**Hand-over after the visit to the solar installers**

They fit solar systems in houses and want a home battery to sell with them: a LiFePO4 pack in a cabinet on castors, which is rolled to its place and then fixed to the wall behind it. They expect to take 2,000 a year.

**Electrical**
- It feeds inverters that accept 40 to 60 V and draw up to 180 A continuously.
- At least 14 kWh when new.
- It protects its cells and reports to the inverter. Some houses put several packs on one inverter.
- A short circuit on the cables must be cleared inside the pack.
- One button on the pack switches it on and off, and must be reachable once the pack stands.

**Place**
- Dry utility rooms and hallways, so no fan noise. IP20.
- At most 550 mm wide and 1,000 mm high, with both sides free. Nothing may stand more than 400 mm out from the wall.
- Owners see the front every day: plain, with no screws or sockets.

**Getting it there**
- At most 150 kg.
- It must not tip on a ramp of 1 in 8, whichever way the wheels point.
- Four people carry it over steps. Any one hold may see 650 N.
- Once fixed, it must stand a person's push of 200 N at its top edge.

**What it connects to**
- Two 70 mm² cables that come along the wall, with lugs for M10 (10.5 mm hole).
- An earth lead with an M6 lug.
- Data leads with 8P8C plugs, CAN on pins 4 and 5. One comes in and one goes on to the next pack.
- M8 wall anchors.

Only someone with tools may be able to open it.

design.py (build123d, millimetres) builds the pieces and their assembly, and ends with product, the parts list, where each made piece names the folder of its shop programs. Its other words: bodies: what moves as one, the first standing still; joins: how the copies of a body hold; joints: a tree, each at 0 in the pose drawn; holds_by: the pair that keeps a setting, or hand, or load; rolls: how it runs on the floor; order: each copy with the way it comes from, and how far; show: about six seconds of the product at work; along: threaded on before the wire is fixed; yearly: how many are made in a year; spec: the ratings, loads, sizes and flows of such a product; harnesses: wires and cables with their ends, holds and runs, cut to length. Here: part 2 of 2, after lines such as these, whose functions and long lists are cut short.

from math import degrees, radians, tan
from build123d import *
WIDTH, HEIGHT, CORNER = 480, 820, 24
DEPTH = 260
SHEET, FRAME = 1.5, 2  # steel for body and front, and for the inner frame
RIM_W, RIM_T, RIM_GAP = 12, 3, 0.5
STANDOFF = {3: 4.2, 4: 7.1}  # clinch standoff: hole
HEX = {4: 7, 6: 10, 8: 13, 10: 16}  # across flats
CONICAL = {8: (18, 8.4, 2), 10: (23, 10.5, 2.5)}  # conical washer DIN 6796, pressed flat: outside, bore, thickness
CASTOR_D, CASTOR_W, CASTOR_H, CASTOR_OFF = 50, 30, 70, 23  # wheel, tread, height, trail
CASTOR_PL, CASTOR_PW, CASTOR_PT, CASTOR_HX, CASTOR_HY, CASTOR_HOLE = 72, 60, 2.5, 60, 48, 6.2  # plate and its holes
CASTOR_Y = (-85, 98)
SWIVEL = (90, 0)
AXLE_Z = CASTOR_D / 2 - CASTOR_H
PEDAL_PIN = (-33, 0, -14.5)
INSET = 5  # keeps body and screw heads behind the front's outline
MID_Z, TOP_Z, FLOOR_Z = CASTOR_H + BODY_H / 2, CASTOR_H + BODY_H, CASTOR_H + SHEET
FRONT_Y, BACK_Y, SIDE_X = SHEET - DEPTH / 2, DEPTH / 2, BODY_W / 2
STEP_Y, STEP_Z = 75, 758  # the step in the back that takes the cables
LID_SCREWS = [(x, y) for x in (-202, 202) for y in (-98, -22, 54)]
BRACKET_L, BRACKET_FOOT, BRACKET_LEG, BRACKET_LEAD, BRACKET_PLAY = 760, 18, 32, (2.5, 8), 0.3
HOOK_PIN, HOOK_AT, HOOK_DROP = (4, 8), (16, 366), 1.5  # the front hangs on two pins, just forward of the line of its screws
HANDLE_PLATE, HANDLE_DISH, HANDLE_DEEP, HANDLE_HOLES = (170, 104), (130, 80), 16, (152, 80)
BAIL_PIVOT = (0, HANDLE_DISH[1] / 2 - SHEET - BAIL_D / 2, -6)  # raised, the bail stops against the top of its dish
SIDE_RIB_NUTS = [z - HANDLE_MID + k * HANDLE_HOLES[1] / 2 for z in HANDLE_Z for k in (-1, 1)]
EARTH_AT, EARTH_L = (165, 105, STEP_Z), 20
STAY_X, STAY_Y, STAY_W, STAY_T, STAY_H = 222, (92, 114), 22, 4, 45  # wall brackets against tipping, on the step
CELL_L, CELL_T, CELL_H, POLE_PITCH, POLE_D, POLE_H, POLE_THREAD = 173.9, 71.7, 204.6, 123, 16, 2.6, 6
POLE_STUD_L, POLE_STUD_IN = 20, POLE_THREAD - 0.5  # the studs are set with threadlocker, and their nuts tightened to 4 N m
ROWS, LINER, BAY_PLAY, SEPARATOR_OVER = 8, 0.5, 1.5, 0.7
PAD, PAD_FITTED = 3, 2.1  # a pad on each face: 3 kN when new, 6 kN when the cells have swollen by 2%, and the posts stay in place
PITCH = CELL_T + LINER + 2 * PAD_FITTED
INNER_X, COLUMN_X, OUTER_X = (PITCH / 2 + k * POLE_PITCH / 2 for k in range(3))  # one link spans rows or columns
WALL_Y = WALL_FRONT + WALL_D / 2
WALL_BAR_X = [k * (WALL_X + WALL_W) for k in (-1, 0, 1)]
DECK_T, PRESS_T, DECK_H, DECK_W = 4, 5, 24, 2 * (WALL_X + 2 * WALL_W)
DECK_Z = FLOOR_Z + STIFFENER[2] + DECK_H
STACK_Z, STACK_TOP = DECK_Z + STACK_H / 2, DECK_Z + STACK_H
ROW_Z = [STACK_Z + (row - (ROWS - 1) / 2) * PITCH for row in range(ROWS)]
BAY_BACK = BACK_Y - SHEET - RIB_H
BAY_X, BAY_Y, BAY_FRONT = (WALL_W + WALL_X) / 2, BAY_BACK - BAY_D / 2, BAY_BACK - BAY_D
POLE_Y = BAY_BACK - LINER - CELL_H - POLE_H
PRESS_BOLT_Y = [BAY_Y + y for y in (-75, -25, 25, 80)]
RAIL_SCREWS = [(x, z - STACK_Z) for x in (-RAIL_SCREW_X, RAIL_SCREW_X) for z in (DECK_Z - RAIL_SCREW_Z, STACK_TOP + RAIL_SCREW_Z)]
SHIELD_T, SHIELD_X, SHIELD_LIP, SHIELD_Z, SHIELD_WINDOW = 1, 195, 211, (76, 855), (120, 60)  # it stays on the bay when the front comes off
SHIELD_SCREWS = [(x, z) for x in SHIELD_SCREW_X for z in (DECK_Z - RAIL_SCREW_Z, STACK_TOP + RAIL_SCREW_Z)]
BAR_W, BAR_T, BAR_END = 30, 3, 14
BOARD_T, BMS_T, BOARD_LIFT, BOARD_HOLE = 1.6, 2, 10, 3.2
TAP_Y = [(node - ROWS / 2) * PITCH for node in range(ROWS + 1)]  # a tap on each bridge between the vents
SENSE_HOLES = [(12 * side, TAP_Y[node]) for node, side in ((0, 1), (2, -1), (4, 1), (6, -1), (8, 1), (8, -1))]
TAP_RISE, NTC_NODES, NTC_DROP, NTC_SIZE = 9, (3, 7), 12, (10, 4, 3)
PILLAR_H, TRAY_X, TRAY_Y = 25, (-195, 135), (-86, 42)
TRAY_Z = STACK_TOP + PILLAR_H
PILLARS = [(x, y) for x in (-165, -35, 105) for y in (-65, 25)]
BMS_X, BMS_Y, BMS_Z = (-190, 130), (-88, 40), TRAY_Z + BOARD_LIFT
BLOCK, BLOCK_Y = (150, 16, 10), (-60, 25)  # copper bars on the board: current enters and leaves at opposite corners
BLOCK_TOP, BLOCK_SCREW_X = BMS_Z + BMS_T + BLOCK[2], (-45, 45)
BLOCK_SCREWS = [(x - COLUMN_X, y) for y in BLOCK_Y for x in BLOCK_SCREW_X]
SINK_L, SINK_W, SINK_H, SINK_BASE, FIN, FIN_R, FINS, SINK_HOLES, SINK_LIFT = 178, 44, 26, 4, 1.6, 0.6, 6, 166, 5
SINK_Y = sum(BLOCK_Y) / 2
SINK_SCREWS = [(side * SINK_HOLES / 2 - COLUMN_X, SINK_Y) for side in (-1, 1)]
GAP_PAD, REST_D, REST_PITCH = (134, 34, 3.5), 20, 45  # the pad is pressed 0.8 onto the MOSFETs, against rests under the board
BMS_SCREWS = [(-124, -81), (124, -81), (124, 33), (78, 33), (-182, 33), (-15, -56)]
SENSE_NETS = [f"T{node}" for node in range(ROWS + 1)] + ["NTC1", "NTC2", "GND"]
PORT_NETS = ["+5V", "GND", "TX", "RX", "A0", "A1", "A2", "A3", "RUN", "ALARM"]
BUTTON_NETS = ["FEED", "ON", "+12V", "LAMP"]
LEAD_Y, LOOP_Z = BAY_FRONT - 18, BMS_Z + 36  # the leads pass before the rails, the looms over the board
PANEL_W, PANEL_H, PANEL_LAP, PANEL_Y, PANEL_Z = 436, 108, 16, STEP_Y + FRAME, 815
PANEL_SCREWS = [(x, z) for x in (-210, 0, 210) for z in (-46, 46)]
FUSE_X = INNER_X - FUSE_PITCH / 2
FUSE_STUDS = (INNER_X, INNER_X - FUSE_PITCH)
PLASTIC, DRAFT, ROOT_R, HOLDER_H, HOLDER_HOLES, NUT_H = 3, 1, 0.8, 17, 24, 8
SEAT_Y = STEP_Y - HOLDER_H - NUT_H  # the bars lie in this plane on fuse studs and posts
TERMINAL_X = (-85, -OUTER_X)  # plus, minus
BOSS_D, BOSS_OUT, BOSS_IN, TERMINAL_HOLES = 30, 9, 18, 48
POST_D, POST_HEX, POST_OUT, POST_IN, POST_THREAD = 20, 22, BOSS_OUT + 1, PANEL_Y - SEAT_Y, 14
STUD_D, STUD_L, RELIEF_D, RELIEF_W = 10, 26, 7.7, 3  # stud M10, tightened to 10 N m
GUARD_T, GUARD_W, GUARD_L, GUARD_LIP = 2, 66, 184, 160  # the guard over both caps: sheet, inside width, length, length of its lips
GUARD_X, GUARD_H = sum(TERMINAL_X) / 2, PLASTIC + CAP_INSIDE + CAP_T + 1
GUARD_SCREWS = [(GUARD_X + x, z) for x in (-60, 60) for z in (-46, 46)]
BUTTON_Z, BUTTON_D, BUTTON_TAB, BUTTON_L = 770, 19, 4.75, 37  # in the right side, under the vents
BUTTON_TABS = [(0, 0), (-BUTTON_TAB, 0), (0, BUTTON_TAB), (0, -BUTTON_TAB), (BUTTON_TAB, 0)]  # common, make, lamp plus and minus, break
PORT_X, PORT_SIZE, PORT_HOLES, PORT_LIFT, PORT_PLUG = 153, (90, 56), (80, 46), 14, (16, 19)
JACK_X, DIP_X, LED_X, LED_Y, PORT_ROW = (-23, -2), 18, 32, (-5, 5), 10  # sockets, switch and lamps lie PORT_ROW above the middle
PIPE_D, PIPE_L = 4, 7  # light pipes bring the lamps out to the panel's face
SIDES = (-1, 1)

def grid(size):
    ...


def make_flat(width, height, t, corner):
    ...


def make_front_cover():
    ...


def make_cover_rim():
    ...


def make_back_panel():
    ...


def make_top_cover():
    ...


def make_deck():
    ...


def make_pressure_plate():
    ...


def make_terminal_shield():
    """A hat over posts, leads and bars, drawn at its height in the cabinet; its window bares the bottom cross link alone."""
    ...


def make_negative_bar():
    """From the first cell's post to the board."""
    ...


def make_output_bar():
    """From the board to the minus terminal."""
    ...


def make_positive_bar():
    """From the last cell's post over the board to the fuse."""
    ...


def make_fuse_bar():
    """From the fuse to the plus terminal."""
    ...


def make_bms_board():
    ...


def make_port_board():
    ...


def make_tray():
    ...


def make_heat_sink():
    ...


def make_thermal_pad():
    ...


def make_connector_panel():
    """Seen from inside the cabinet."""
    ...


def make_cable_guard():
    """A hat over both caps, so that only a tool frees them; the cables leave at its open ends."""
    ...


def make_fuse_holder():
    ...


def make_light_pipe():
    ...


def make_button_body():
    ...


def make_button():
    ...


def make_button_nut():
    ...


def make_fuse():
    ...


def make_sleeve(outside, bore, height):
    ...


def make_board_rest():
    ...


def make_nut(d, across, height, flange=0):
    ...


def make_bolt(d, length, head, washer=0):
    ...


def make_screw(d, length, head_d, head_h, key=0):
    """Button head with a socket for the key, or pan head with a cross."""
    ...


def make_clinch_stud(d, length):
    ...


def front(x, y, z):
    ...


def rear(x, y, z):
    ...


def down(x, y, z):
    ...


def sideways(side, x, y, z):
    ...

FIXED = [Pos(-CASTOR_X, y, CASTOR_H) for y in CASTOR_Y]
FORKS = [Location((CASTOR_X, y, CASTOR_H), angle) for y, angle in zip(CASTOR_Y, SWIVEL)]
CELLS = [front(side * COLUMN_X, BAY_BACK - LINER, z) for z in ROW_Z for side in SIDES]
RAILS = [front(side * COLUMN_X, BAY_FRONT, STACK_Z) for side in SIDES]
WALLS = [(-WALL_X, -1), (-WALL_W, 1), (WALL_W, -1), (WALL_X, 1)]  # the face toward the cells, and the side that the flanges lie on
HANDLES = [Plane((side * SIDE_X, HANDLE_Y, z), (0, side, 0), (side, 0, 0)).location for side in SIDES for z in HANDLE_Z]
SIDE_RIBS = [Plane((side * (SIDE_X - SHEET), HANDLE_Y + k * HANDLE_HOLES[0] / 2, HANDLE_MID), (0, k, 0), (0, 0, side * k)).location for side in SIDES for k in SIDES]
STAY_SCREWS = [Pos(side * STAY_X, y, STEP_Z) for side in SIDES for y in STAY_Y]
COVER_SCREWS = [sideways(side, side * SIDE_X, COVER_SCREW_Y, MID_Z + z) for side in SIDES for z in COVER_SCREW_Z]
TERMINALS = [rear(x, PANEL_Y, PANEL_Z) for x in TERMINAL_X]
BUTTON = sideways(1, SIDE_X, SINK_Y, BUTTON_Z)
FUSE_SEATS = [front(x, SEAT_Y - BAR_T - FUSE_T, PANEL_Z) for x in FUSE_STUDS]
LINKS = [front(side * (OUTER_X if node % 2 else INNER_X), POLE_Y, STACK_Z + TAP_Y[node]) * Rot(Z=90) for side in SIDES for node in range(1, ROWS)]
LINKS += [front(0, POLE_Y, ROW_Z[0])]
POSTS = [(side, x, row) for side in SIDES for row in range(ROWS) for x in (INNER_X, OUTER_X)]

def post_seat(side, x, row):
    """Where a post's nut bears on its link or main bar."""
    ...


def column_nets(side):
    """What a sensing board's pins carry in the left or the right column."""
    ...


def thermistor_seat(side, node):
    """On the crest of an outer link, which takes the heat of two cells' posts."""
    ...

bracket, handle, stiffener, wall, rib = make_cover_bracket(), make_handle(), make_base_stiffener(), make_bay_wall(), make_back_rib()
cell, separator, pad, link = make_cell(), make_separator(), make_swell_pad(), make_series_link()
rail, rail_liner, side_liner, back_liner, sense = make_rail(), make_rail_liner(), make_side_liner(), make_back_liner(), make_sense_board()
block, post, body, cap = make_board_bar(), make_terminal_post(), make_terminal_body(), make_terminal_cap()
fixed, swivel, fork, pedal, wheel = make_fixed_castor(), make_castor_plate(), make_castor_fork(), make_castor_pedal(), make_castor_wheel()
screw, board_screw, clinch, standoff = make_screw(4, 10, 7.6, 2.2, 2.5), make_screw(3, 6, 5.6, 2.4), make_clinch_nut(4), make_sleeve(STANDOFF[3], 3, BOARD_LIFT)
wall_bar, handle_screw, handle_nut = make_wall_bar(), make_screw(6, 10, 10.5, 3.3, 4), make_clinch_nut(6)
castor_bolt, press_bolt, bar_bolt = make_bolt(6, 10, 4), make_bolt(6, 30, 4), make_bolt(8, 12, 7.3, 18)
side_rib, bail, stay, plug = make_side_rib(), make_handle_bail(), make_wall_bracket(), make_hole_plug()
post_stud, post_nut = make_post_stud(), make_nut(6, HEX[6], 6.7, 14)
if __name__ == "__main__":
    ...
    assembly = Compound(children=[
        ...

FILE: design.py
        Pos(0, 0, MID_Z) * make_back_panel(),  # Back panel-1
        *[Pos(0, y, FLOOR_Z) * stiffener for y in CASTOR_Y],  # Base stiffener
        down(0, BAY_Y, DECK_Z) * make_deck(),  # Deck-1
        *[Location((x, WALL_Y, DECK_Z), -90 * side) * wall for x, side in WALLS],  # Bay wall
        *[Pos(x, WALL_Y, STACK_TOP) * wall_bar for x in WALL_BAR_X],  # Wall bar
        *[Pos(side * COLUMN_X, BAY_BACK, STACK_Z) * rib for side in SIDES],  # Back rib
        *[down(x, y, TOP_Z - SHEET) * clinch for x, y in LID_SCREWS],  # Top nut
        *[front(x, STEP_Y - SHEET, PANEL_Z + z) * clinch for x, z in PANEL_SCREWS + GUARD_SCREWS],  # Panel nut
        Pos(EARTH_AT) * Pos(Z=-SHEET) * make_clinch_stud(6, EARTH_L),  # Earth stud-1
        Pos(EARTH_AT) * make_sleeve(12, 6.4, 1.6),  # Earth washer-1
        Pos(EARTH_AT) * Pos(Z=1.6) * make_nut(6, HEX[6], 6, 14.2),  # Earth nut-1
        *[place * fixed for place in FIXED],  # Fixed castor
        *[place * Pos(X=CASTOR_OFF) * wheel for place in FIXED],  # Fixed wheel
        *[Pos(place.position) * swivel for place in FORKS],  # Swivel plate
        *[place * fork for place in FORKS],  # Swivel fork
        *[place * wheel for place in FORKS],  # Swivel wheel
        *[place * pedal for place in FORKS],  # Brake pedal
        *[Pos(place.position) * down(x, y, -CASTOR_PT) * castor_bolt for place in FIXED + FORKS for x, y in grid((CASTOR_HX, CASTOR_HY))],  # Castor bolt
        *[place * side_rib for place in SIDE_RIBS],  # Side rib
        *[place * handle for place in HANDLES],  # Handle
        *[place * Pos(BAIL_PIVOT) * bail for place in HANDLES],  # Handle bail
        *[place * rear(0, SHEET, z) * handle_nut for place in SIDE_RIBS for z in SIDE_RIB_NUTS],  # Handle nut

        *[place * Pos(x, y, SHEET) * handle_screw for place in HANDLES for x, y in grid(HANDLE_HOLES)],  # Handle screw
        *[Pos(side * STAY_X, 0, STEP_Z) * stay for side in SIDES],  # Wall bracket
        *[place * down(0, 0, -SHEET) * handle_nut for place in STAY_SCREWS],  # Bracket nut
        *[place * Pos(Z=STAY_T) * handle_screw for place in STAY_SCREWS],  # Bracket screw
        *[sideways(-side, x, BAY_Y, STACK_Z) * side_liner for x, side in WALLS],  # Side liner
        *[front(side * COLUMN_X, BAY_BACK, STACK_Z) * back_liner for side in SIDES],  # Back liner
        *[Pos(side * BAY_X, BAY_Y, DECK_Z + row * PITCH) * separator for row in range(ROWS + 1) for side in SIDES],  # Separator
        *[place * cell for place in CELLS],  # Cell
        *[Pos(side * BAY_X, BAY_Y, DECK_Z + row * PITCH + z) * pad for row in range(ROWS) for z in (LINER, PITCH - PAD) for side in SIDES],  # Swell pad
        Pos(0, BAY_Y, STACK_TOP) * make_pressure_plate(),  # Pressure plate-1
        *[Pos(x, y, STACK_TOP + PRESS_T) * press_bolt for y in PRESS_BOLT_Y for x in WALL_BAR_X],  # Pressure bolt
        *[Pos(x, PRESS_BOLT_Y[-1], STEP_Z) * plug for x in WALL_BAR_X],  # Hole plug
        *[place * rail for place in RAILS],  # Rail
        *[place * Pos(Z=-LINER) * rail_liner for place in RAILS],  # Rail liner
        *[place * Pos(x, y, SHEET) * screw for place in RAILS for x, y in RAIL_SCREWS],  # Rail screw
        *[place * Pos(x, y) * standoff for place in RAILS for x, y in SENSE_HOLES],  # Rail standoff
        *[place * Pos(Z=BOARD_LIFT) * sense for place in RAILS],  # Sense board
        *[place * Pos(x, y, BOARD_LIFT + BOARD_T) * board_screw for place in RAILS for x, y in SENSE_HOLES],  # Sense screw
        *[front(*thermistor_seat(side, node)) * make_flat(*NTC_SIZE, 1) for side in SIDES for node in NTC_NODES],  # Thermistor
        *[place * link for place in LINKS],  # Series link
        *[front(side * x, POLE_Y + POLE_STUD_IN - POLE_STUD_L, ROW_Z[row]) * post_stud for side, x, row in POSTS],  # Post stud
        *[front(*post_seat(*at)) * post_nut for at in POSTS],  # Post nut
        *[Pos(x, y, STACK_TOP) * make_sleeve(STANDOFF[4], 4, PILLAR_H) for x, y in PILLARS],  # Tray standoff
        Pos(0, 0, TRAY_Z) * make_tray(),  # Tray-1
        *[Pos(x, y, TRAY_Z + FRAME) * screw for x, y in PILLARS],  # Tray screw
        *[Pos(x, y, TRAY_Z) * standoff for x, y in BMS_SCREWS + SINK_SCREWS],  # BMS standoff
        *[down(k * REST_PITCH - COLUMN_X, SINK_Y, TRAY_Z + FRAME) * make_board_rest() for k in (-1, 0, 1)],  # Board rest
        Pos(0, 0, BMS_Z) * make_bms_board(),  # BMS board-1
        *[Pos(x, y, BMS_Z + BMS_T) * board_screw for x, y in BMS_SCREWS],  # BMS screw
        *[Location((-COLUMN_X, y, BMS_Z + BMS_T), angle) * block for y, angle in zip(BLOCK_Y, (0, 180))],  # Board bar
        *[down(x, y, BMS_Z) * screw for x, y in BLOCK_SCREWS],  # Bar screw
        *[Pos(x, y, BMS_Z + BMS_T) * make_sleeve(6, 3.2, SINK_LIFT) for x, y in SINK_SCREWS],  # Sink spacer
        Pos(-COLUMN_X, SINK_Y, BMS_Z + BMS_T + SINK_LIFT) * make_heat_sink(),  # Heat sink-1
        down(-COLUMN_X, SINK_Y, BMS_Z + BMS_T + SINK_LIFT) * make_thermal_pad(),  # Thermal pad-1
        *[Pos(x, y, BMS_Z + BMS_T + SINK_LIFT + SINK_BASE) * make_screw(3, 16, 5.6, 2.4) for x, y in SINK_SCREWS],  # Sink screw
        front(0, PANEL_Y, PANEL_Z) * make_connector_panel(),  # Connector panel-1
        *[rear(x, PANEL_Y, PANEL_Z + z) * screw for x, z in PANEL_SCREWS],  # Panel screw
        *[place * post for place in TERMINALS],  # Terminal post
        TERMINALS[0] * body,  # Plus body-1
        TERMINALS[1] * body,  # Minus body-1
        *[place * down(0, side * TERMINAL_HOLES / 2, -FRAME) * clinch for place in TERMINALS for side in SIDES],  # Body nut
        *[place * Pos(0, side * TERMINAL_HOLES / 2, PLASTIC) * screw for place in TERMINALS for side in SIDES],  # Body screw
        *[place * Pos(Z=POST_OUT) * make_sleeve(*CONICAL[10]) for place in TERMINALS],  # Terminal washer
        *[place * Pos(Z=POST_OUT + CONICAL[10][2]) * make_nut(STUD_D, HEX[10], 8.4) for place in TERMINALS],  # Terminal nut
        TERMINALS[0] * Location((0, 0, PLASTIC), 180) * cap,  # Plus cap-1
        TERMINALS[1] * Pos(Z=PLASTIC) * cap,  # Minus cap-1
        rear(GUARD_X, PANEL_Y, PANEL_Z) * make_cable_guard(),  # Cable guard-1
        *[rear(x, PANEL_Y + GUARD_T, PANEL_Z + z) * screw for x, z in GUARD_SCREWS],  # Guard screw
        front(FUSE_X, STEP_Y, PANEL_Z) * make_fuse_holder(),  # Fuse holder-1
        *[rear(FUSE_X, PANEL_Y, PANEL_Z + side * HOLDER_HOLES / 2) * screw for side in SIDES],  # Holder screw
        *[front(FUSE_X, STEP_Y - PLASTIC, PANEL_Z + side * HOLDER_HOLES / 2) * make_nut(4, HEX[4], 4.6, 10) for side in SIDES],  # Holder nut
        *[rear(x, STEP_Y - HOLDER_H + PLASTIC, PANEL_Z) * make_bolt(8, 30, 5.3) for x in FUSE_STUDS],  # Holder stud
        *[rear(x, SEAT_Y, PANEL_Z) * make_nut(8, HEX[8], NUT_H, 17.9) for x in FUSE_STUDS],  # Seat nut
        front(FUSE_X, SEAT_Y - BAR_T, PANEL_Z) * make_fuse(),  # Fuse-1
        *[place * make_sleeve(*CONICAL[8]) for place in FUSE_SEATS],  # Fuse washer
        *[place * Pos(Z=CONICAL[8][2]) * make_nut(8, HEX[8], 6.8) for place in FUSE_SEATS],  # Fuse nut
        Pos(-INNER_X, POLE_Y, ROW_Z[-1]) * make_negative_bar(),  # Negative bar-1
        Pos(INNER_X, POLE_Y, ROW_Z[-1]) * make_positive_bar(),  # Positive bar-1
        Pos(-OUTER_X, BLOCK_Y[1], BLOCK_TOP) * make_output_bar(),  # Output bar-1
        front((FUSE_STUDS[1] + TERMINAL_X[0]) / 2, SEAT_Y, PANEL_Z) * make_fuse_bar(),  # Fuse bar-1
        *[Pos(-x, y, BLOCK_TOP + BAR_T) * bar_bolt for x, y in zip((INNER_X, OUTER_X), BLOCK_Y)],  # Bar bolt
        *[front(x, SEAT_Y - BAR_T, PANEL_Z) * bar_bolt for x in TERMINAL_X],  # Bar bolt
        BUTTON * make_button_body(),  # Power switch-1
        BUTTON * make_button(),  # Power button-1
        BUTTON * Pos(Z=FRAME - SHEET) * make_button_nut(),  # Switch nut-1
        *[front(PORT_X + x, PANEL_Y, PANEL_Z + z) * make_sleeve(STANDOFF[3], 3, PORT_LIFT) for x, z in grid(PORT_HOLES)],  # Port standoff
        rear(PORT_X, PANEL_Y - PORT_LIFT - BOARD_T, PANEL_Z) * make_port_board(),  # Port board-1
        *[front(PORT_X + x, PANEL_Y - PORT_LIFT - BOARD_T, PANEL_Z + z) * board_screw for x, z in grid(PORT_HOLES)],  # Port screw
        *[rear(PORT_X + LED_X, PANEL_Y, PANEL_Z + PORT_ROW + z) * make_light_pipe() for z in LED_Y],  # Light pipe
        Pos(0, 0, TOP_Z) * make_top_cover(),  # Top cover-1
        *[Pos(x, y, TOP_Z + SHEET) * screw for x, y in LID_SCREWS],  # Top screw
        front(0, FRONT_Y, MID_Z) * make_front_cover(),  # Front cover-1
        front(0, FRONT_Y + RIM_W / 2, MID_Z) * make_cover_rim(),  # Cover rim-1
        down(SHEET + BRACKET_PLAY - SIDE_X, FRONT_Y, MID_Z) * bracket,  # Cover bracket-1
        Pos(SIDE_X - SHEET - BRACKET_PLAY, FRONT_Y, MID_Z) * bracket,  # Cover bracket-2
        Pos(0, BAY_FRONT, 0) * make_terminal_shield(),  # Terminal shield-1
        *[front(x, BAY_FRONT - SHIELD_T, z) * screw for x, z in SHIELD_SCREWS],  # Shield screw
        *[sideways(-side, side * SIDE_X, FRONT_Y + HOOK_AT[0], MID_Z + HOOK_AT[1]) * make_clinch_stud(*HOOK_PIN) for side in SIDES],  # Cover pin
        *[place * down(0, 0, -2 * SHEET - BRACKET_PLAY) * clinch for place in COVER_SCREWS],  # Cover nut
        *[place * screw for place in COVER_SCREWS],  # Cover screw
    ])


# ---- Product

ABOVE, BELOW, AHEAD, BEHIND, LEFT, RIGHT = [0, 0, 1], [0, 0, -1], [0, -1, 0], [0, 1, 0], [-1, 0, 0], [1, 0, 0]
WHITE, DARK, EPOXY, ORANGE = "#e6e7e2 paint", "#3a3f48 paint", "#d8c84a plastic", "#e8691c epoxy"
CELL = "prismatic cell 3.2 V 314 Ah, 173.9 x 71.7 x 204.6, M6 posts"
RIGID = "heavy-duty fixed castor 50 x 30 nylon, axle 8, plate 72 x 60, 100 kg"
BRAKED = "heavy-duty swivel castor with brake, 50 x 30 nylon, axle 8, plate 72 x 60, 100 kg"
FOLDING = "recessed folding handle 170 x 104, sprung bail with 90 degree stop, 80 kg"
SWITCH = "panel push button 19 mm, latching, flush, 5 A, lit 12 V"


def made(material, finish, *names):
    return {name: {"folder": name.lower().replace(" ", "_"), "material": material, "finish": finish} for name in names}


def standard(size, *names):
    return {name: {"bought": size, "finish": "zinc steel"} for name in names}


def unit(name, material, finish, grams, *threads):
    return {"bought": name, "material": material, "finish": finish, "grams": grams, "threads": list(threads)}


def thread(male, d, pitch, start, end, x=0):
    return {"male": male, "d": d, "pitch": pitch, "from": [x, 0, start], "to": [x, 0, end]}


def copies(name, count, first=1):
    return [f"{name}-{k}" for k in range(first, first + count)]


def joined(names, host, kind):
    return [[name, host, kind] for name in names]


def put(names, way=None, travel=40):
    return {"put": [names] if isinstance(names, str) else names, **({"from": way, "travel": travel} if way else {})}


def put_inside(names, way, travel):
    """In through the open front, then a last move into place."""
    return {**put(names), "path": [[travel * k for k in way], [0, -DEPTH - 20, 0]]}


def harness(name, start, end, way, wires, **cover):
    """Pin to pin from start to end; wires are (net, size and colour, amps)."""
    return {"name": name, "after": "Fuse nut-1", "ends": {"a": start, "b": end}, "runs": [{"via": ["a", *way, "b"], **cover}],
            "wires": [[net, f"a.{pin}", f"b.{pin}", wire, amps] for pin, (net, wire, amps) in enumerate(wires, 1)]}


def socket(board, ref, **words):
    return {"board": board, "ref": ref, **words}


def conductor(side, node):
    """The link or bar at a node of a column, counted from below."""
    if node == ROWS:
        return "Positive bar-1" if side > 0 else "Negative bar-1"
    return f"Series link-{node + (ROWS - 1) * (side > 0) if node else len(LINKS)}"


def column_harnesses(side, board):
    """A lead from each link, two thermistors, and the loom that takes them to the BMS."""
    middle = side * COLUMN_X
    for node, y in enumerate(TAP_Y):
        seat = post_seat(side, OUTER_X if node % 2 else INNER_X, min(node, ROWS - 1))
        ring = {"on": conductor(side, node), "by": "ring M6", "at": seat, "out": RIGHT if seat[0] < middle else LEFT, "row": AHEAD}
        over = [(middle + seat[0]) / 2, LEAD_Y, (STACK_Z + y + TAP_RISE + 3 * seat[2]) / 4]
        yield harness(f"{board} tap {node}", socket(board, f"J{10 + node}"), ring, [85 if node == ROWS else 70, over], [(f"LEAD{node}", "AWG22 white", 0.1)])
    for k, node in enumerate(NTC_NODES, 1):
        x, y, z = thermistor_seat(side, node)
        head = {"on": f"Thermistor-{k + side + 1}", "by": "lead", "at": [x - side * NTC_SIZE[0] / 2, y - NTC_SIZE[2] / 2, z],
                "out": [-side, 0, 0], "row": ABOVE, "pitch": 1.2}
        yield harness(f"{board} thermistor {k}", socket(board, f"J{1 + k}"), head, [70, [(middle + x) / 2, LEAD_Y, z - NTC_DROP / 2]],
                      [(net, "AWG26 black", 0.01) for net in (f"NTC{k}", "GND")])
    ref, keyed = "J2" if side > 0 else "J1", "each loom reaches its own socket only"
    yield harness(f"{board} loom", socket(board, "J1", keyed=keyed), socket("BMS board-1", ref, keyed=keyed), [75, [middle, BAY_FRONT, LOOP_Z]],
                  [(own if own == net else f"{own}>{net}", "AWG24 white", 0.1) for own, net in zip(SENSE_NETS, column_nets(side))])


product = {
    "name": "LiFePO4 home battery 51.2 V 314 Ah on castors",
    "yearly": 2000,
    "pieces": {
        **made("steel DC01", WHITE, "Shell", "Back panel", "Front cover", "Cover bracket", "Top cover", "Connector panel", "Side rib",
               "Bay wall", "Back rib", "Rail", "Tray"),
        **made("mild steel S235", WHITE, "Cover rim", "Base stiffener", "Deck", "Wall bar", "Pressure plate", "Wall bracket"),
        **made("G10 laminate", EPOXY, "Separator", "Side liner", "Back liner", "Rail liner"),
        **made("foam", "black foam", "Swell pad"),  # a dense microcellular polyurethane
        **made("PC V0", "clear", "Terminal shield", "Cable guard"),
        **made("copper ETP", "tin", "Series link", "Board bar", "Fuse bar"),
        **made("copper ETP", ORANGE, "Negative bar", "Positive bar", "Output bar"),
        **made("FR4", "green", "Sense board", "BMS board", "Port board"),
        **made("aluminium 6063-T6", "black anodised aluminium", "Heat sink"),
        **made("silicone", "grey rubber", "Thermal pad"),  # a ceramic-filled gap filler of 3 W/mK
        **made("brass C360", "tin", "Terminal post"),
        **made("PA6-GF30 V0", "black plastic", "Fuse holder"),
        **{f"{pole} {piece}": {"folder": f"terminal_{piece}", "material": material, "finish": finish}
           for pole, finish in (("Plus", "#c0281e plastic"), ("Minus", "black plastic")) for piece, material in (("body", "PA6-GF30 V0"), ("cap", "TPE"))},
        "Cell": unit(CELL, "aluminium case, blue film", "blue plastic", 5360,
                     *[thread(False, 6, 1, CELL_H + POLE_H, CELL_H + POLE_H - POLE_THREAD, side * POLE_PITCH / 2) for side in SIDES]),
        "Fixed castor": unit(RIGID, "zinc steel", DARK, 170),
        "Fixed wheel": unit(RIGID, "PA6", "black plastic", 45),
        "Swivel plate": unit(BRAKED, "zinc steel", DARK, 110),
        "Swivel fork": unit(BRAKED, "zinc steel", DARK, 155),
        "Swivel wheel": unit(BRAKED, "PA6", "black plastic", 45),
        "Brake pedal": unit(BRAKED, "zinc steel", "black lacquer", 35),
        "Handle": unit(FOLDING, "zinc steel", "zinc steel", 260),
        "Handle bail": unit(FOLDING, "zinc steel", "black lacquer", 140),  # its grip is rubber
        "Power switch": unit(SWITCH, "stainless steel 304", "stainless steel", 22, thread(True, BUTTON_D, 1, 0, -16)),
        "Power button": unit(SWITCH, "stainless steel 304", "stainless steel", 4),
        "Switch nut": unit(SWITCH, "nickel brass", "nickel", 4, thread(False, BUTTON_D, 1, -FRAME, -FRAME - 3)),
        "Fuse": unit("strip fuse 61, M8, sand-filled, 250 A 125 V DC, 20 kA", "copper", "tin", 45),  # its body is ceramic
        "Thermistor": unit("NTC thermistor 10k, epoxy head 10 x 4 x 3, with leads", "epoxy", "black plastic", 1),
        "Post nut": unit("hex nut M6 with captive conical washer, class 8, zinc plated", "steel, class 8", "zinc steel", 4, thread(False, 6, 1, 0, 6.7)),
        "Castor bolt": unit("hex bolt M6 x 10, ISO 4017, with locking patch, DIN 267-28", "steel", "zinc steel", 5, thread(True, 6, 1, 0, -10)),
        "Holder nut": unit("serrated flange nut M4, class 8, zinc plated", "steel, class 8", "zinc steel", 1.5, thread(False, 4, 0.7, 0, 4.6)),
        "Bar bolt": unit("hex bolt M8 x 12 with captive conical washer, DIN 6900-5", "steel", "zinc steel", 14, thread(True, 8, 1.25, 0, -12)),
        "Earth nut": unit("serrated flange nut M6, class 8, zinc plated, DIN 6923", "steel, class 8", "zinc steel", 4, thread(False, 6, 1, 0, 6)),
        "Seat nut": unit("flange nut M8, smooth, class 8, zinc plated, DIN 6923", "steel, class 8", "zinc steel", 8, thread(False, 8, 1.25, 0, NUT_H)),
        **{name: unit(f"conical spring washer M{d}, DIN 6796, zinc flake", "spring steel", "zinc steel", grams)
           for name, d, grams in (("Fuse washer", 8, 3), ("Terminal washer", 10, 6))},
        "Hole plug": unit("hole plug 16 mm, flat head 20, panel 0.8 to 3.2", "pa66", "black plastic", 1),
        "Light pipe": unit(f"press-in light pipe {PIPE_D} x {PIPE_L}, with crush ribs", "PC", "clear", 0.1),
        "Sink spacer": unit(f"aluminium round spacer M3 x {SINK_LIFT}, plain, outside 6", "aluminium", "plain aluminium", 0.3),
        "Board rest": {"bought": f"FOOT {REST_D}x{BOARD_LIFT - FRAME}", "finish": "black rubber"},
        **standard("ISO7380 M4x10", "Cover screw", "Top screw", "Panel screw", "Rail screw", "Tray screw", "Body screw", "Holder screw", "Bar screw",
                   "Shield screw", "Guard screw"),
        **standard("ISO7045 M3x6", "Sense screw", "BMS screw", "Port screw"),
        **standard("ISO7045 M3x16", "Sink screw"),
        **standard("ISO7380 M6x10", "Handle screw", "Bracket screw"),
        **standard("ISO4017 M6x30", "Pressure bolt"),
        **standard(f"ISO4026 M6x{POLE_STUD_L}", "Post stud"),
        **standard("ISO4017 M8x30", "Holder stud"),
        **standard("ISO4032 M8", "Fuse nut"),
        **standard("ISO4032 M10", "Terminal nut"),
        **standard("ISO7089 M6", "Earth washer"),
        **standard(f"STUD M6x{EARTH_L}", "Earth stud"),
        **standard(f"STUD M{HOOK_PIN[0]}x{HOOK_PIN[1]}", "Cover pin"),
        **standard("CLINCH M4", "Cover nut", "Top nut", "Panel nut", "Body nut"),
        **standard("CLINCH M6", "Handle nut", "Bracket nut"),
        **standard(f"STANDOFF M3x{BOARD_LIFT}", "Rail standoff", "BMS standoff"),
        **standard(f"STANDOFF M3x{PORT_LIFT}", "Port standoff"),
        **standard(f"STANDOFF M4x{PILLAR_H}", "Tray standoff"),
    },
    "bodies": {
        "cabinet": ["Shell-1"], "button": ["Power button-1"],
        **{f"{name.lower()} {k}": [f"{name}-{k}"] for name in ("Fixed wheel", "Swivel fork", "Swivel wheel", "Brake pedal") for k in (1, 2)},
        **{f"bail {k}": [f"Handle bail-{k}"] for k in (1, 2, 3, 4)},
    },
    "joins": [
        # MIG stitch welds; the side ribs and the cover's brackets are spot welded, its rim is laser welded and ground
        *joined(["Back panel-1", *copies("Base stiffener", 2), *copies("Side rib", 4)], "Shell-1", "weld"),
        *joined(copies("Base stiffener", 2) + copies("Bay wall", 4), "Deck-1", "weld"),
        *joined(copies("Back rib", 2) + copies("Bay wall", 4), "Back panel-1", "weld"),
        ["Bay wall-2", "Bay wall-3", "weld"], *[[f"Wall bar-{bar}", f"Bay wall-{k}", "weld"] for k, bar in enumerate((1, 2, 2, 3), 1)],
        *joined(["Cover rim-1", *copies("Cover bracket", 2)], "Front cover-1", "weld"),
        # self-clinching nuts, standoffs and stud: the sheet flows into a groove in the shank
        *joined(copies("Top nut", 6) + copies("Cover pin", 2), "Shell-1", "press"),
        *joined(["Earth stud-1", *copies("Panel nut", 10), *copies("Bracket nut", 4)], "Back panel-1", "press"),
        *joined(copies("Tray standoff", 6), "Pressure plate-1", "press"),
        *joined(copies("BMS standoff", 8), "Tray-1", "press"),
        *joined(copies("Body nut", 4) + copies("Port standoff", 4), "Connector panel-1", "press"),
        *[[f"{name}-{k + 1}", f"{host}-{k // each + 1}", "press"] for name, host, hosts, each in
          (("Handle nut", "Side rib", 4, 4), ("Cover nut", "Cover bracket", 2, 4), ("Rail standoff", "Rail", 2, 6)) for k in range(hosts * each)],
        # self-adhesive liners, pads and rests
        *[[f"{name}-{k + 1}", f"{host}-{k + 1}", "glue"] for name, host, count in
          (("Side liner", "Bay wall", 4), ("Back liner", "Back rib", 2), ("Rail liner", "Rail", 2)) for k in range(count)],
        *[[f"Swell pad-{4 * row + 2 * over + k}", f"Separator-{2 * (row + over) + k}", "glue"] for row in range(ROWS) for over in (0, 1) for k in (1, 2)],
        *joined(copies("Board rest", 3), "Tray-1", "glue"),
        *[[f"Thermistor-{k + side + 1}", conductor(side, node), "glue"] for side in SIDES for k, node in enumerate(NTC_NODES, 1)],  # thermal epoxy
        ["Thermal pad-1", "Heat sink-1", "glue"],  # it clings by its own tack until the sink's screws clamp it
        *joined(copies("Board bar", 2), "BMS board-1", "solder"),
        ["Plus body-1", "Terminal post-1", "overmould"], ["Minus body-1", "Terminal post-2", "overmould"],
        ["Plus cap-1", "Terminal post-1", "press"], ["Minus cap-1", "Terminal post-2", "press"],  # pushed on and pulled off by hand
        *joined(copies("Light pipe", 2), "Connector panel-1", "press"), *joined(copies("Hole plug", 3), "Back panel-1", "snap"),
    ],
    "joints": [
        *[{"name": f"fixed wheel {k}", "type": "hinge", "on": "cabinet", "moves": f"fixed wheel {k}", "at": (place * Pos(Z=AXLE_Z)).position, "axis": BEHIND}
          for k, place in enumerate(FIXED, 1)],
        *[joint for k, place in enumerate(FORKS, 1) for joint in (
            {"name": f"swivel {k}", "type": "hinge", "on": "cabinet", "moves": f"swivel fork {k}", "at": place.position, "axis": ABOVE},
            {"name": f"swivel wheel {k}", "type": "hinge", "on": f"swivel fork {k}", "moves": f"swivel wheel {k}",
             "at": (place * Pos(-CASTOR_OFF, 0, AXLE_Z)).position, "axis": place.y_axis.direction},
            {"name": f"brake {k}", "type": "hinge", "on": f"swivel fork {k}", "moves": f"brake pedal {k}", "at": (place * Pos(PEDAL_PIN)).position,
             "axis": -place.y_axis.direction, "range": [0, 15], "holds_by": [f"Brake pedal-{k}", f"Swivel fork-{k}"]})],
        *[{"name": f"bail {k}", "type": "hinge", "on": "cabinet", "moves": f"bail {k}", "at": (place * Pos(BAIL_PIVOT)).position,
           "axis": -place.x_axis.direction, "range": [0, 90], "holds_by": [f"Handle bail-{k}", f"Handle-{k}"]} for k, place in enumerate(HANDLES, 1)],
        {"name": "power", "type": "slide", "on": "cabinet", "moves": "button", "at": BUTTON.position, "axis": LEFT, "range": [0, 2.5],
         "holds_by": ["Power button-1", "Power switch-1"]},
    ],
    "rolls": {"along": RIGHT, "wheels": [[f"{name.lower()} {k}", f"{name}-{k}"] for name, k in (("Fixed wheel", 1), ("Fixed wheel", 2), ("Swivel wheel", 2))]},
    # the leads are soldered on the bench, and their rings go under the conical washers as these are fitted; only the plugs go in last
    "harnesses": [
        *column_harnesses(-1, "Sense board-1"), *column_harnesses(1, "Sense board-2"),
        harness("Port loom", socket("BMS board-1", "J3"), socket("Port board-1", "J1"), [125, [115, 22, LOOP_Z + 12], [155, 22, PANEL_Z - PORT_PLUG[1]]],
                [(net, "AWG24 grey", 0.2) for net in PORT_NETS], cover="braid"),
        harness("Button loom", socket("BMS board-1", "J4"),
                {"on": "Power switch-1", "by": "solder", "at": (BUTTON * Pos(Z=-BUTTON_L)).position, "out": AHEAD,
                 "pins": {str(pin): (BUTTON * Pos(*tab, -BUTTON_L)).position for pin, tab in enumerate(BUTTON_TABS[:-1], 1)}},
                [190, [80, 0, LOOP_Z], [150, SINK_Y, BUTTON_Z + 5]], [(net, f"AWG22 {colour}", 0.1) for net, colour in zip(BUTTON_NETS, ("red", "orange", "yellow", "black"))], cover="braid"),
        harness("Supply lead", socket("BMS board-1", "J5"),
                {"on": "Holder stud-2", "by": "ring M8", "at": FUSE_SEATS[1].position, "out": BELOW, "row": AHEAD},
                [90, [0, 36, LOOP_Z]], [("PACK", "AWG22 red", 0.1)], cover="sleeve"),
    ],
    "order": [
        *[{"group": f"wall {k}", "steps": [put(f"Wall bar-{k}"), *[put(f"Bay wall-{n}", way) for n, way in walls.items()]]}
          for k, walls in enumerate(({1: RIGHT}, {2: LEFT, 3: RIGHT}, {4: LEFT}), 1)],
        {"group": "bay", "steps": [put("Deck-1"), put(copies("Base stiffener", 2), BELOW), *[put(f"@wall {k}", ABOVE) for k in (2, 1, 3)]]},
        {"group": "back", "steps": [put("Back panel-1"), put(copies("Panel nut", 10) + copies("Back rib", 2), AHEAD), put(["Earth stud-1", *copies("Bracket nut", 4)], BELOW)]},
        *[{"group": f"rib {k + 1}", "steps": [put(f"Side rib-{k + 1}"), put(copies("Handle nut", 4, 4 * k + 1), RIGHT if k < 2 else LEFT)]} for k in range(4)],
        put("Shell-1"), put(copies("Top nut", 6), BELOW), put("Cover pin-1", LEFT), put("Cover pin-2", RIGHT),
        *[put(f"@rib {k + 1}", RIGHT if k < 2 else LEFT) for k in range(4)], put("@bay", BEHIND, DEPTH + 20), put("@back", BEHIND, 80),  # the body is now coated
        put(copies("Fixed castor", 2) + copies("Fixed wheel", 2), BELOW),
        put([f"{name}-{k}" for name in ("Swivel plate", "Swivel fork", "Swivel wheel", "Brake pedal") for k in (1, 2)], BELOW),
        *[{**put(copies("Castor bolt", 16)[k::2]), "path": [[0, 0, -14], [0, 30 * side, 0], [0, 0, -CASTOR_H]]} for k, side in enumerate(SIDES)],
        put(copies("Handle", 2) + copies("Handle bail", 2), LEFT), put(copies("Handle screw", 8), LEFT),
        put(copies("Handle", 2, 3) + copies("Handle bail", 2, 3), RIGHT), put(copies("Handle screw", 8, 9), RIGHT),
        put(copies("Back liner", 2), AHEAD, DEPTH), put(copies("Side liner", 4), AHEAD, DEPTH),
        *[put_inside(copies(name, 2, each * row + first), ABOVE, 5) for row in range(ROWS)
          for name, each, first in (("Separator", 2, 1), ("Swell pad", 4, 1), ("Cell", 2, 1), ("Swell pad", 4, 3))],
        put_inside(copies("Separator", 2, 2 * ROWS + 1), ABOVE, 5),
        {"group": "plate", "steps": [put("Pressure plate-1"), put(copies("Tray standoff", 6), BELOW)]},
        put_inside("@plate", ABOVE, 16), put_inside(copies("Pressure bolt", 9), ABOVE, 55), put(copies("Pressure bolt", 3, 10), ABOVE, 90), put(copies("Hole plug", 3), ABOVE),
        *[{"group": f"rail {k}", "steps": [put(f"Rail-{k}"), put(copies("Rail standoff", 6, 6 * k - 5), BEHIND), put(f"Rail liner-{k}", BEHIND)]} for k in (1, 2)],
        put("@rail 1", AHEAD), put("@rail 2", AHEAD), put(copies("Rail screw", 8), AHEAD, 60),
        put(copies("Sense board", 2), AHEAD), put(copies("Sense screw", 12), AHEAD),
        {"group": "tray", "steps": [put("Tray-1"), put(copies("BMS standoff", 8), BELOW), put(copies("Board rest", 3), ABOVE)]},
        put_inside("@tray", ABOVE, 15), put_inside(copies("Tray screw", 6), ABOVE, 30),
        {"group": "BMS", "steps": [put("BMS board-1"), put(copies("Board bar", 2), ABOVE), put(copies("Bar screw", 4), BELOW)]},
        {"group": "sink", "steps": [put("Heat sink-1"), put("Thermal pad-1", BELOW)]},
        put_inside("@BMS", ABOVE, 15), put_inside(copies("BMS screw", 6) + copies("Sink spacer", 2), ABOVE, 30),
        put_inside("@sink", ABOVE, 20), put_inside(copies("Sink screw", 2), ABOVE, 45),
        # each body is moulded round its post, not pushed on
        *[{"group": pole, "steps": [put(f"Terminal post-{k}"), put(f"{pole} body-1", BEHIND)]} for k, pole in enumerate(("Plus", "Minus"), 1)],
        {"group": "holder", "steps": [put("Fuse holder-1"), put(copies("Holder stud", 2), BEHIND, 50), put(copies("Seat nut", 2), AHEAD)]},
        {"group": "panel", "steps": [
            put("Connector panel-1"), put(copies("Body nut", 4), AHEAD), put(copies("Port standoff", 4), BEHIND),
            put("@Plus", BEHIND), put("@Minus", BEHIND), put("@holder", AHEAD),
            put(copies("Body screw", 4) + copies("Holder screw", 2), BEHIND), put(copies("Holder nut", 2), AHEAD),
            put(copies("Light pipe", 2), BEHIND), put("Port board-1", AHEAD), put(copies("Port screw", 4), AHEAD)]},
        {**put("@panel"), "path": [[0, 22, 0], [0, 0, EARTH_L], [0, 80, 0]]}, put(copies("Panel screw", 6), BEHIND, 70),  # over the earth stud
        put(["Power switch-1", "Power button-1"], RIGHT, 50), put_inside("Switch nut-1", LEFT, 50),
        put(copies("Post stud", len(POSTS)), AHEAD), put(copies("Series link", len(LINKS)), AHEAD), put(copies("Thermistor", 4), AHEAD),
        put_inside("Output bar-1", ABOVE, 25), put(["Negative bar-1", "Positive bar-1", "Fuse bar-1"], AHEAD, DEPTH),
        put_inside(copies("Bar bolt", 2), ABOVE, 40), put(copies("Bar bolt", 2, 3) + copies("Post nut", len(POSTS)), AHEAD, DEPTH),
        put("Fuse-1", AHEAD, DEPTH), put(copies("Fuse washer", 2), AHEAD, DEPTH), put(copies("Fuse nut", 2), AHEAD, DEPTH),
        put("Terminal shield-1", AHEAD), put(copies("Shield screw", 4), AHEAD, 60),
        put("Top cover-1", ABOVE), put(copies("Top screw", 6), ABOVE),
        *[{"group": f"bracket {k}", "steps": [put(f"Cover bracket-{k}"), put(copies("Cover nut", 4, 4 * k - 3), way)]} for k, way in ((1, RIGHT), (2, LEFT))],
        {"group": "cover", "steps": [put("Front cover-1"), *[put(name, BEHIND) for name in ("@bracket 1", "@bracket 2", "Cover rim-1")]]},
        {**put("@cover"), "path": [[0, 0, HOOK_DROP], [0, -50, 0]]}, put(copies("Cover screw", 4), LEFT), put(copies("Cover screw", 4, 5), RIGHT),
        put("Earth washer-1", ABOVE), put("Earth nut-1", ABOVE), put(copies("Terminal washer", 2), BEHIND), put(copies("Terminal nut", 2), BEHIND),
        put(copies("Wall bracket", 2), ABOVE), put(copies("Bracket screw", 4), ABOVE), put(["Plus cap-1", "Minus cap-1"], BEHIND, 50),
        put("Cable guard-1", BEHIND, 50), put(copies("Guard screw", 4), BEHIND, 50),
    ],
    "show": [
        {"move": {"swivel 1": -SWIVEL[0], "bail 4": 90}, "seconds": 1}, {"move": {"roll": 300, "swivel wheel 1": degrees(300 / (CASTOR_D / 2))}, "seconds": 2},
        # the last push, toward the wall, swings the front pedal out where a foot reaches it
        {"move": {"swivel 1": 0, "bail 4": 0}, "seconds": 1}, {"move": {"brake 1": 15}, "seconds": 0.5},
        {"move": {"power": 2.5}, "seconds": 0.5}, {"light": True, "seconds": 1},
    ],
    # ka is the cells' own short-circuit current; both poles float, and the case is earthed by its stud alone
    "spec": {
        "size": [WIDTH, None, TOP_Z + INSET], "grams": 135000, "volts": 51.2, "amps": 200, "ka": 11, "watts_lost": 210, "cooling": "AN", "ip": 20,
        "mates": [["Terminal post-1", "stud M10"], ["Terminal post-2", "stud M10"], ["Earth stud-1", "stud M6"],
                  ["Fuse holder-1", "strip holder 61"], ["Fuse-1", "strip fuse 61"], ["Cell-1", "prismatic 280"], ["Back liner-1", "prismatic bay 280", CELLS[0].position, AHEAD]],
        "loads": [{"on": "Handle-2", "newtons": 650, "way": ABOVE}, {"joint": "bail 2", "newtons": 650}, {"on": "Pressure plate-1", "newtons": 12000, "way": ABOVE}],
    },
}
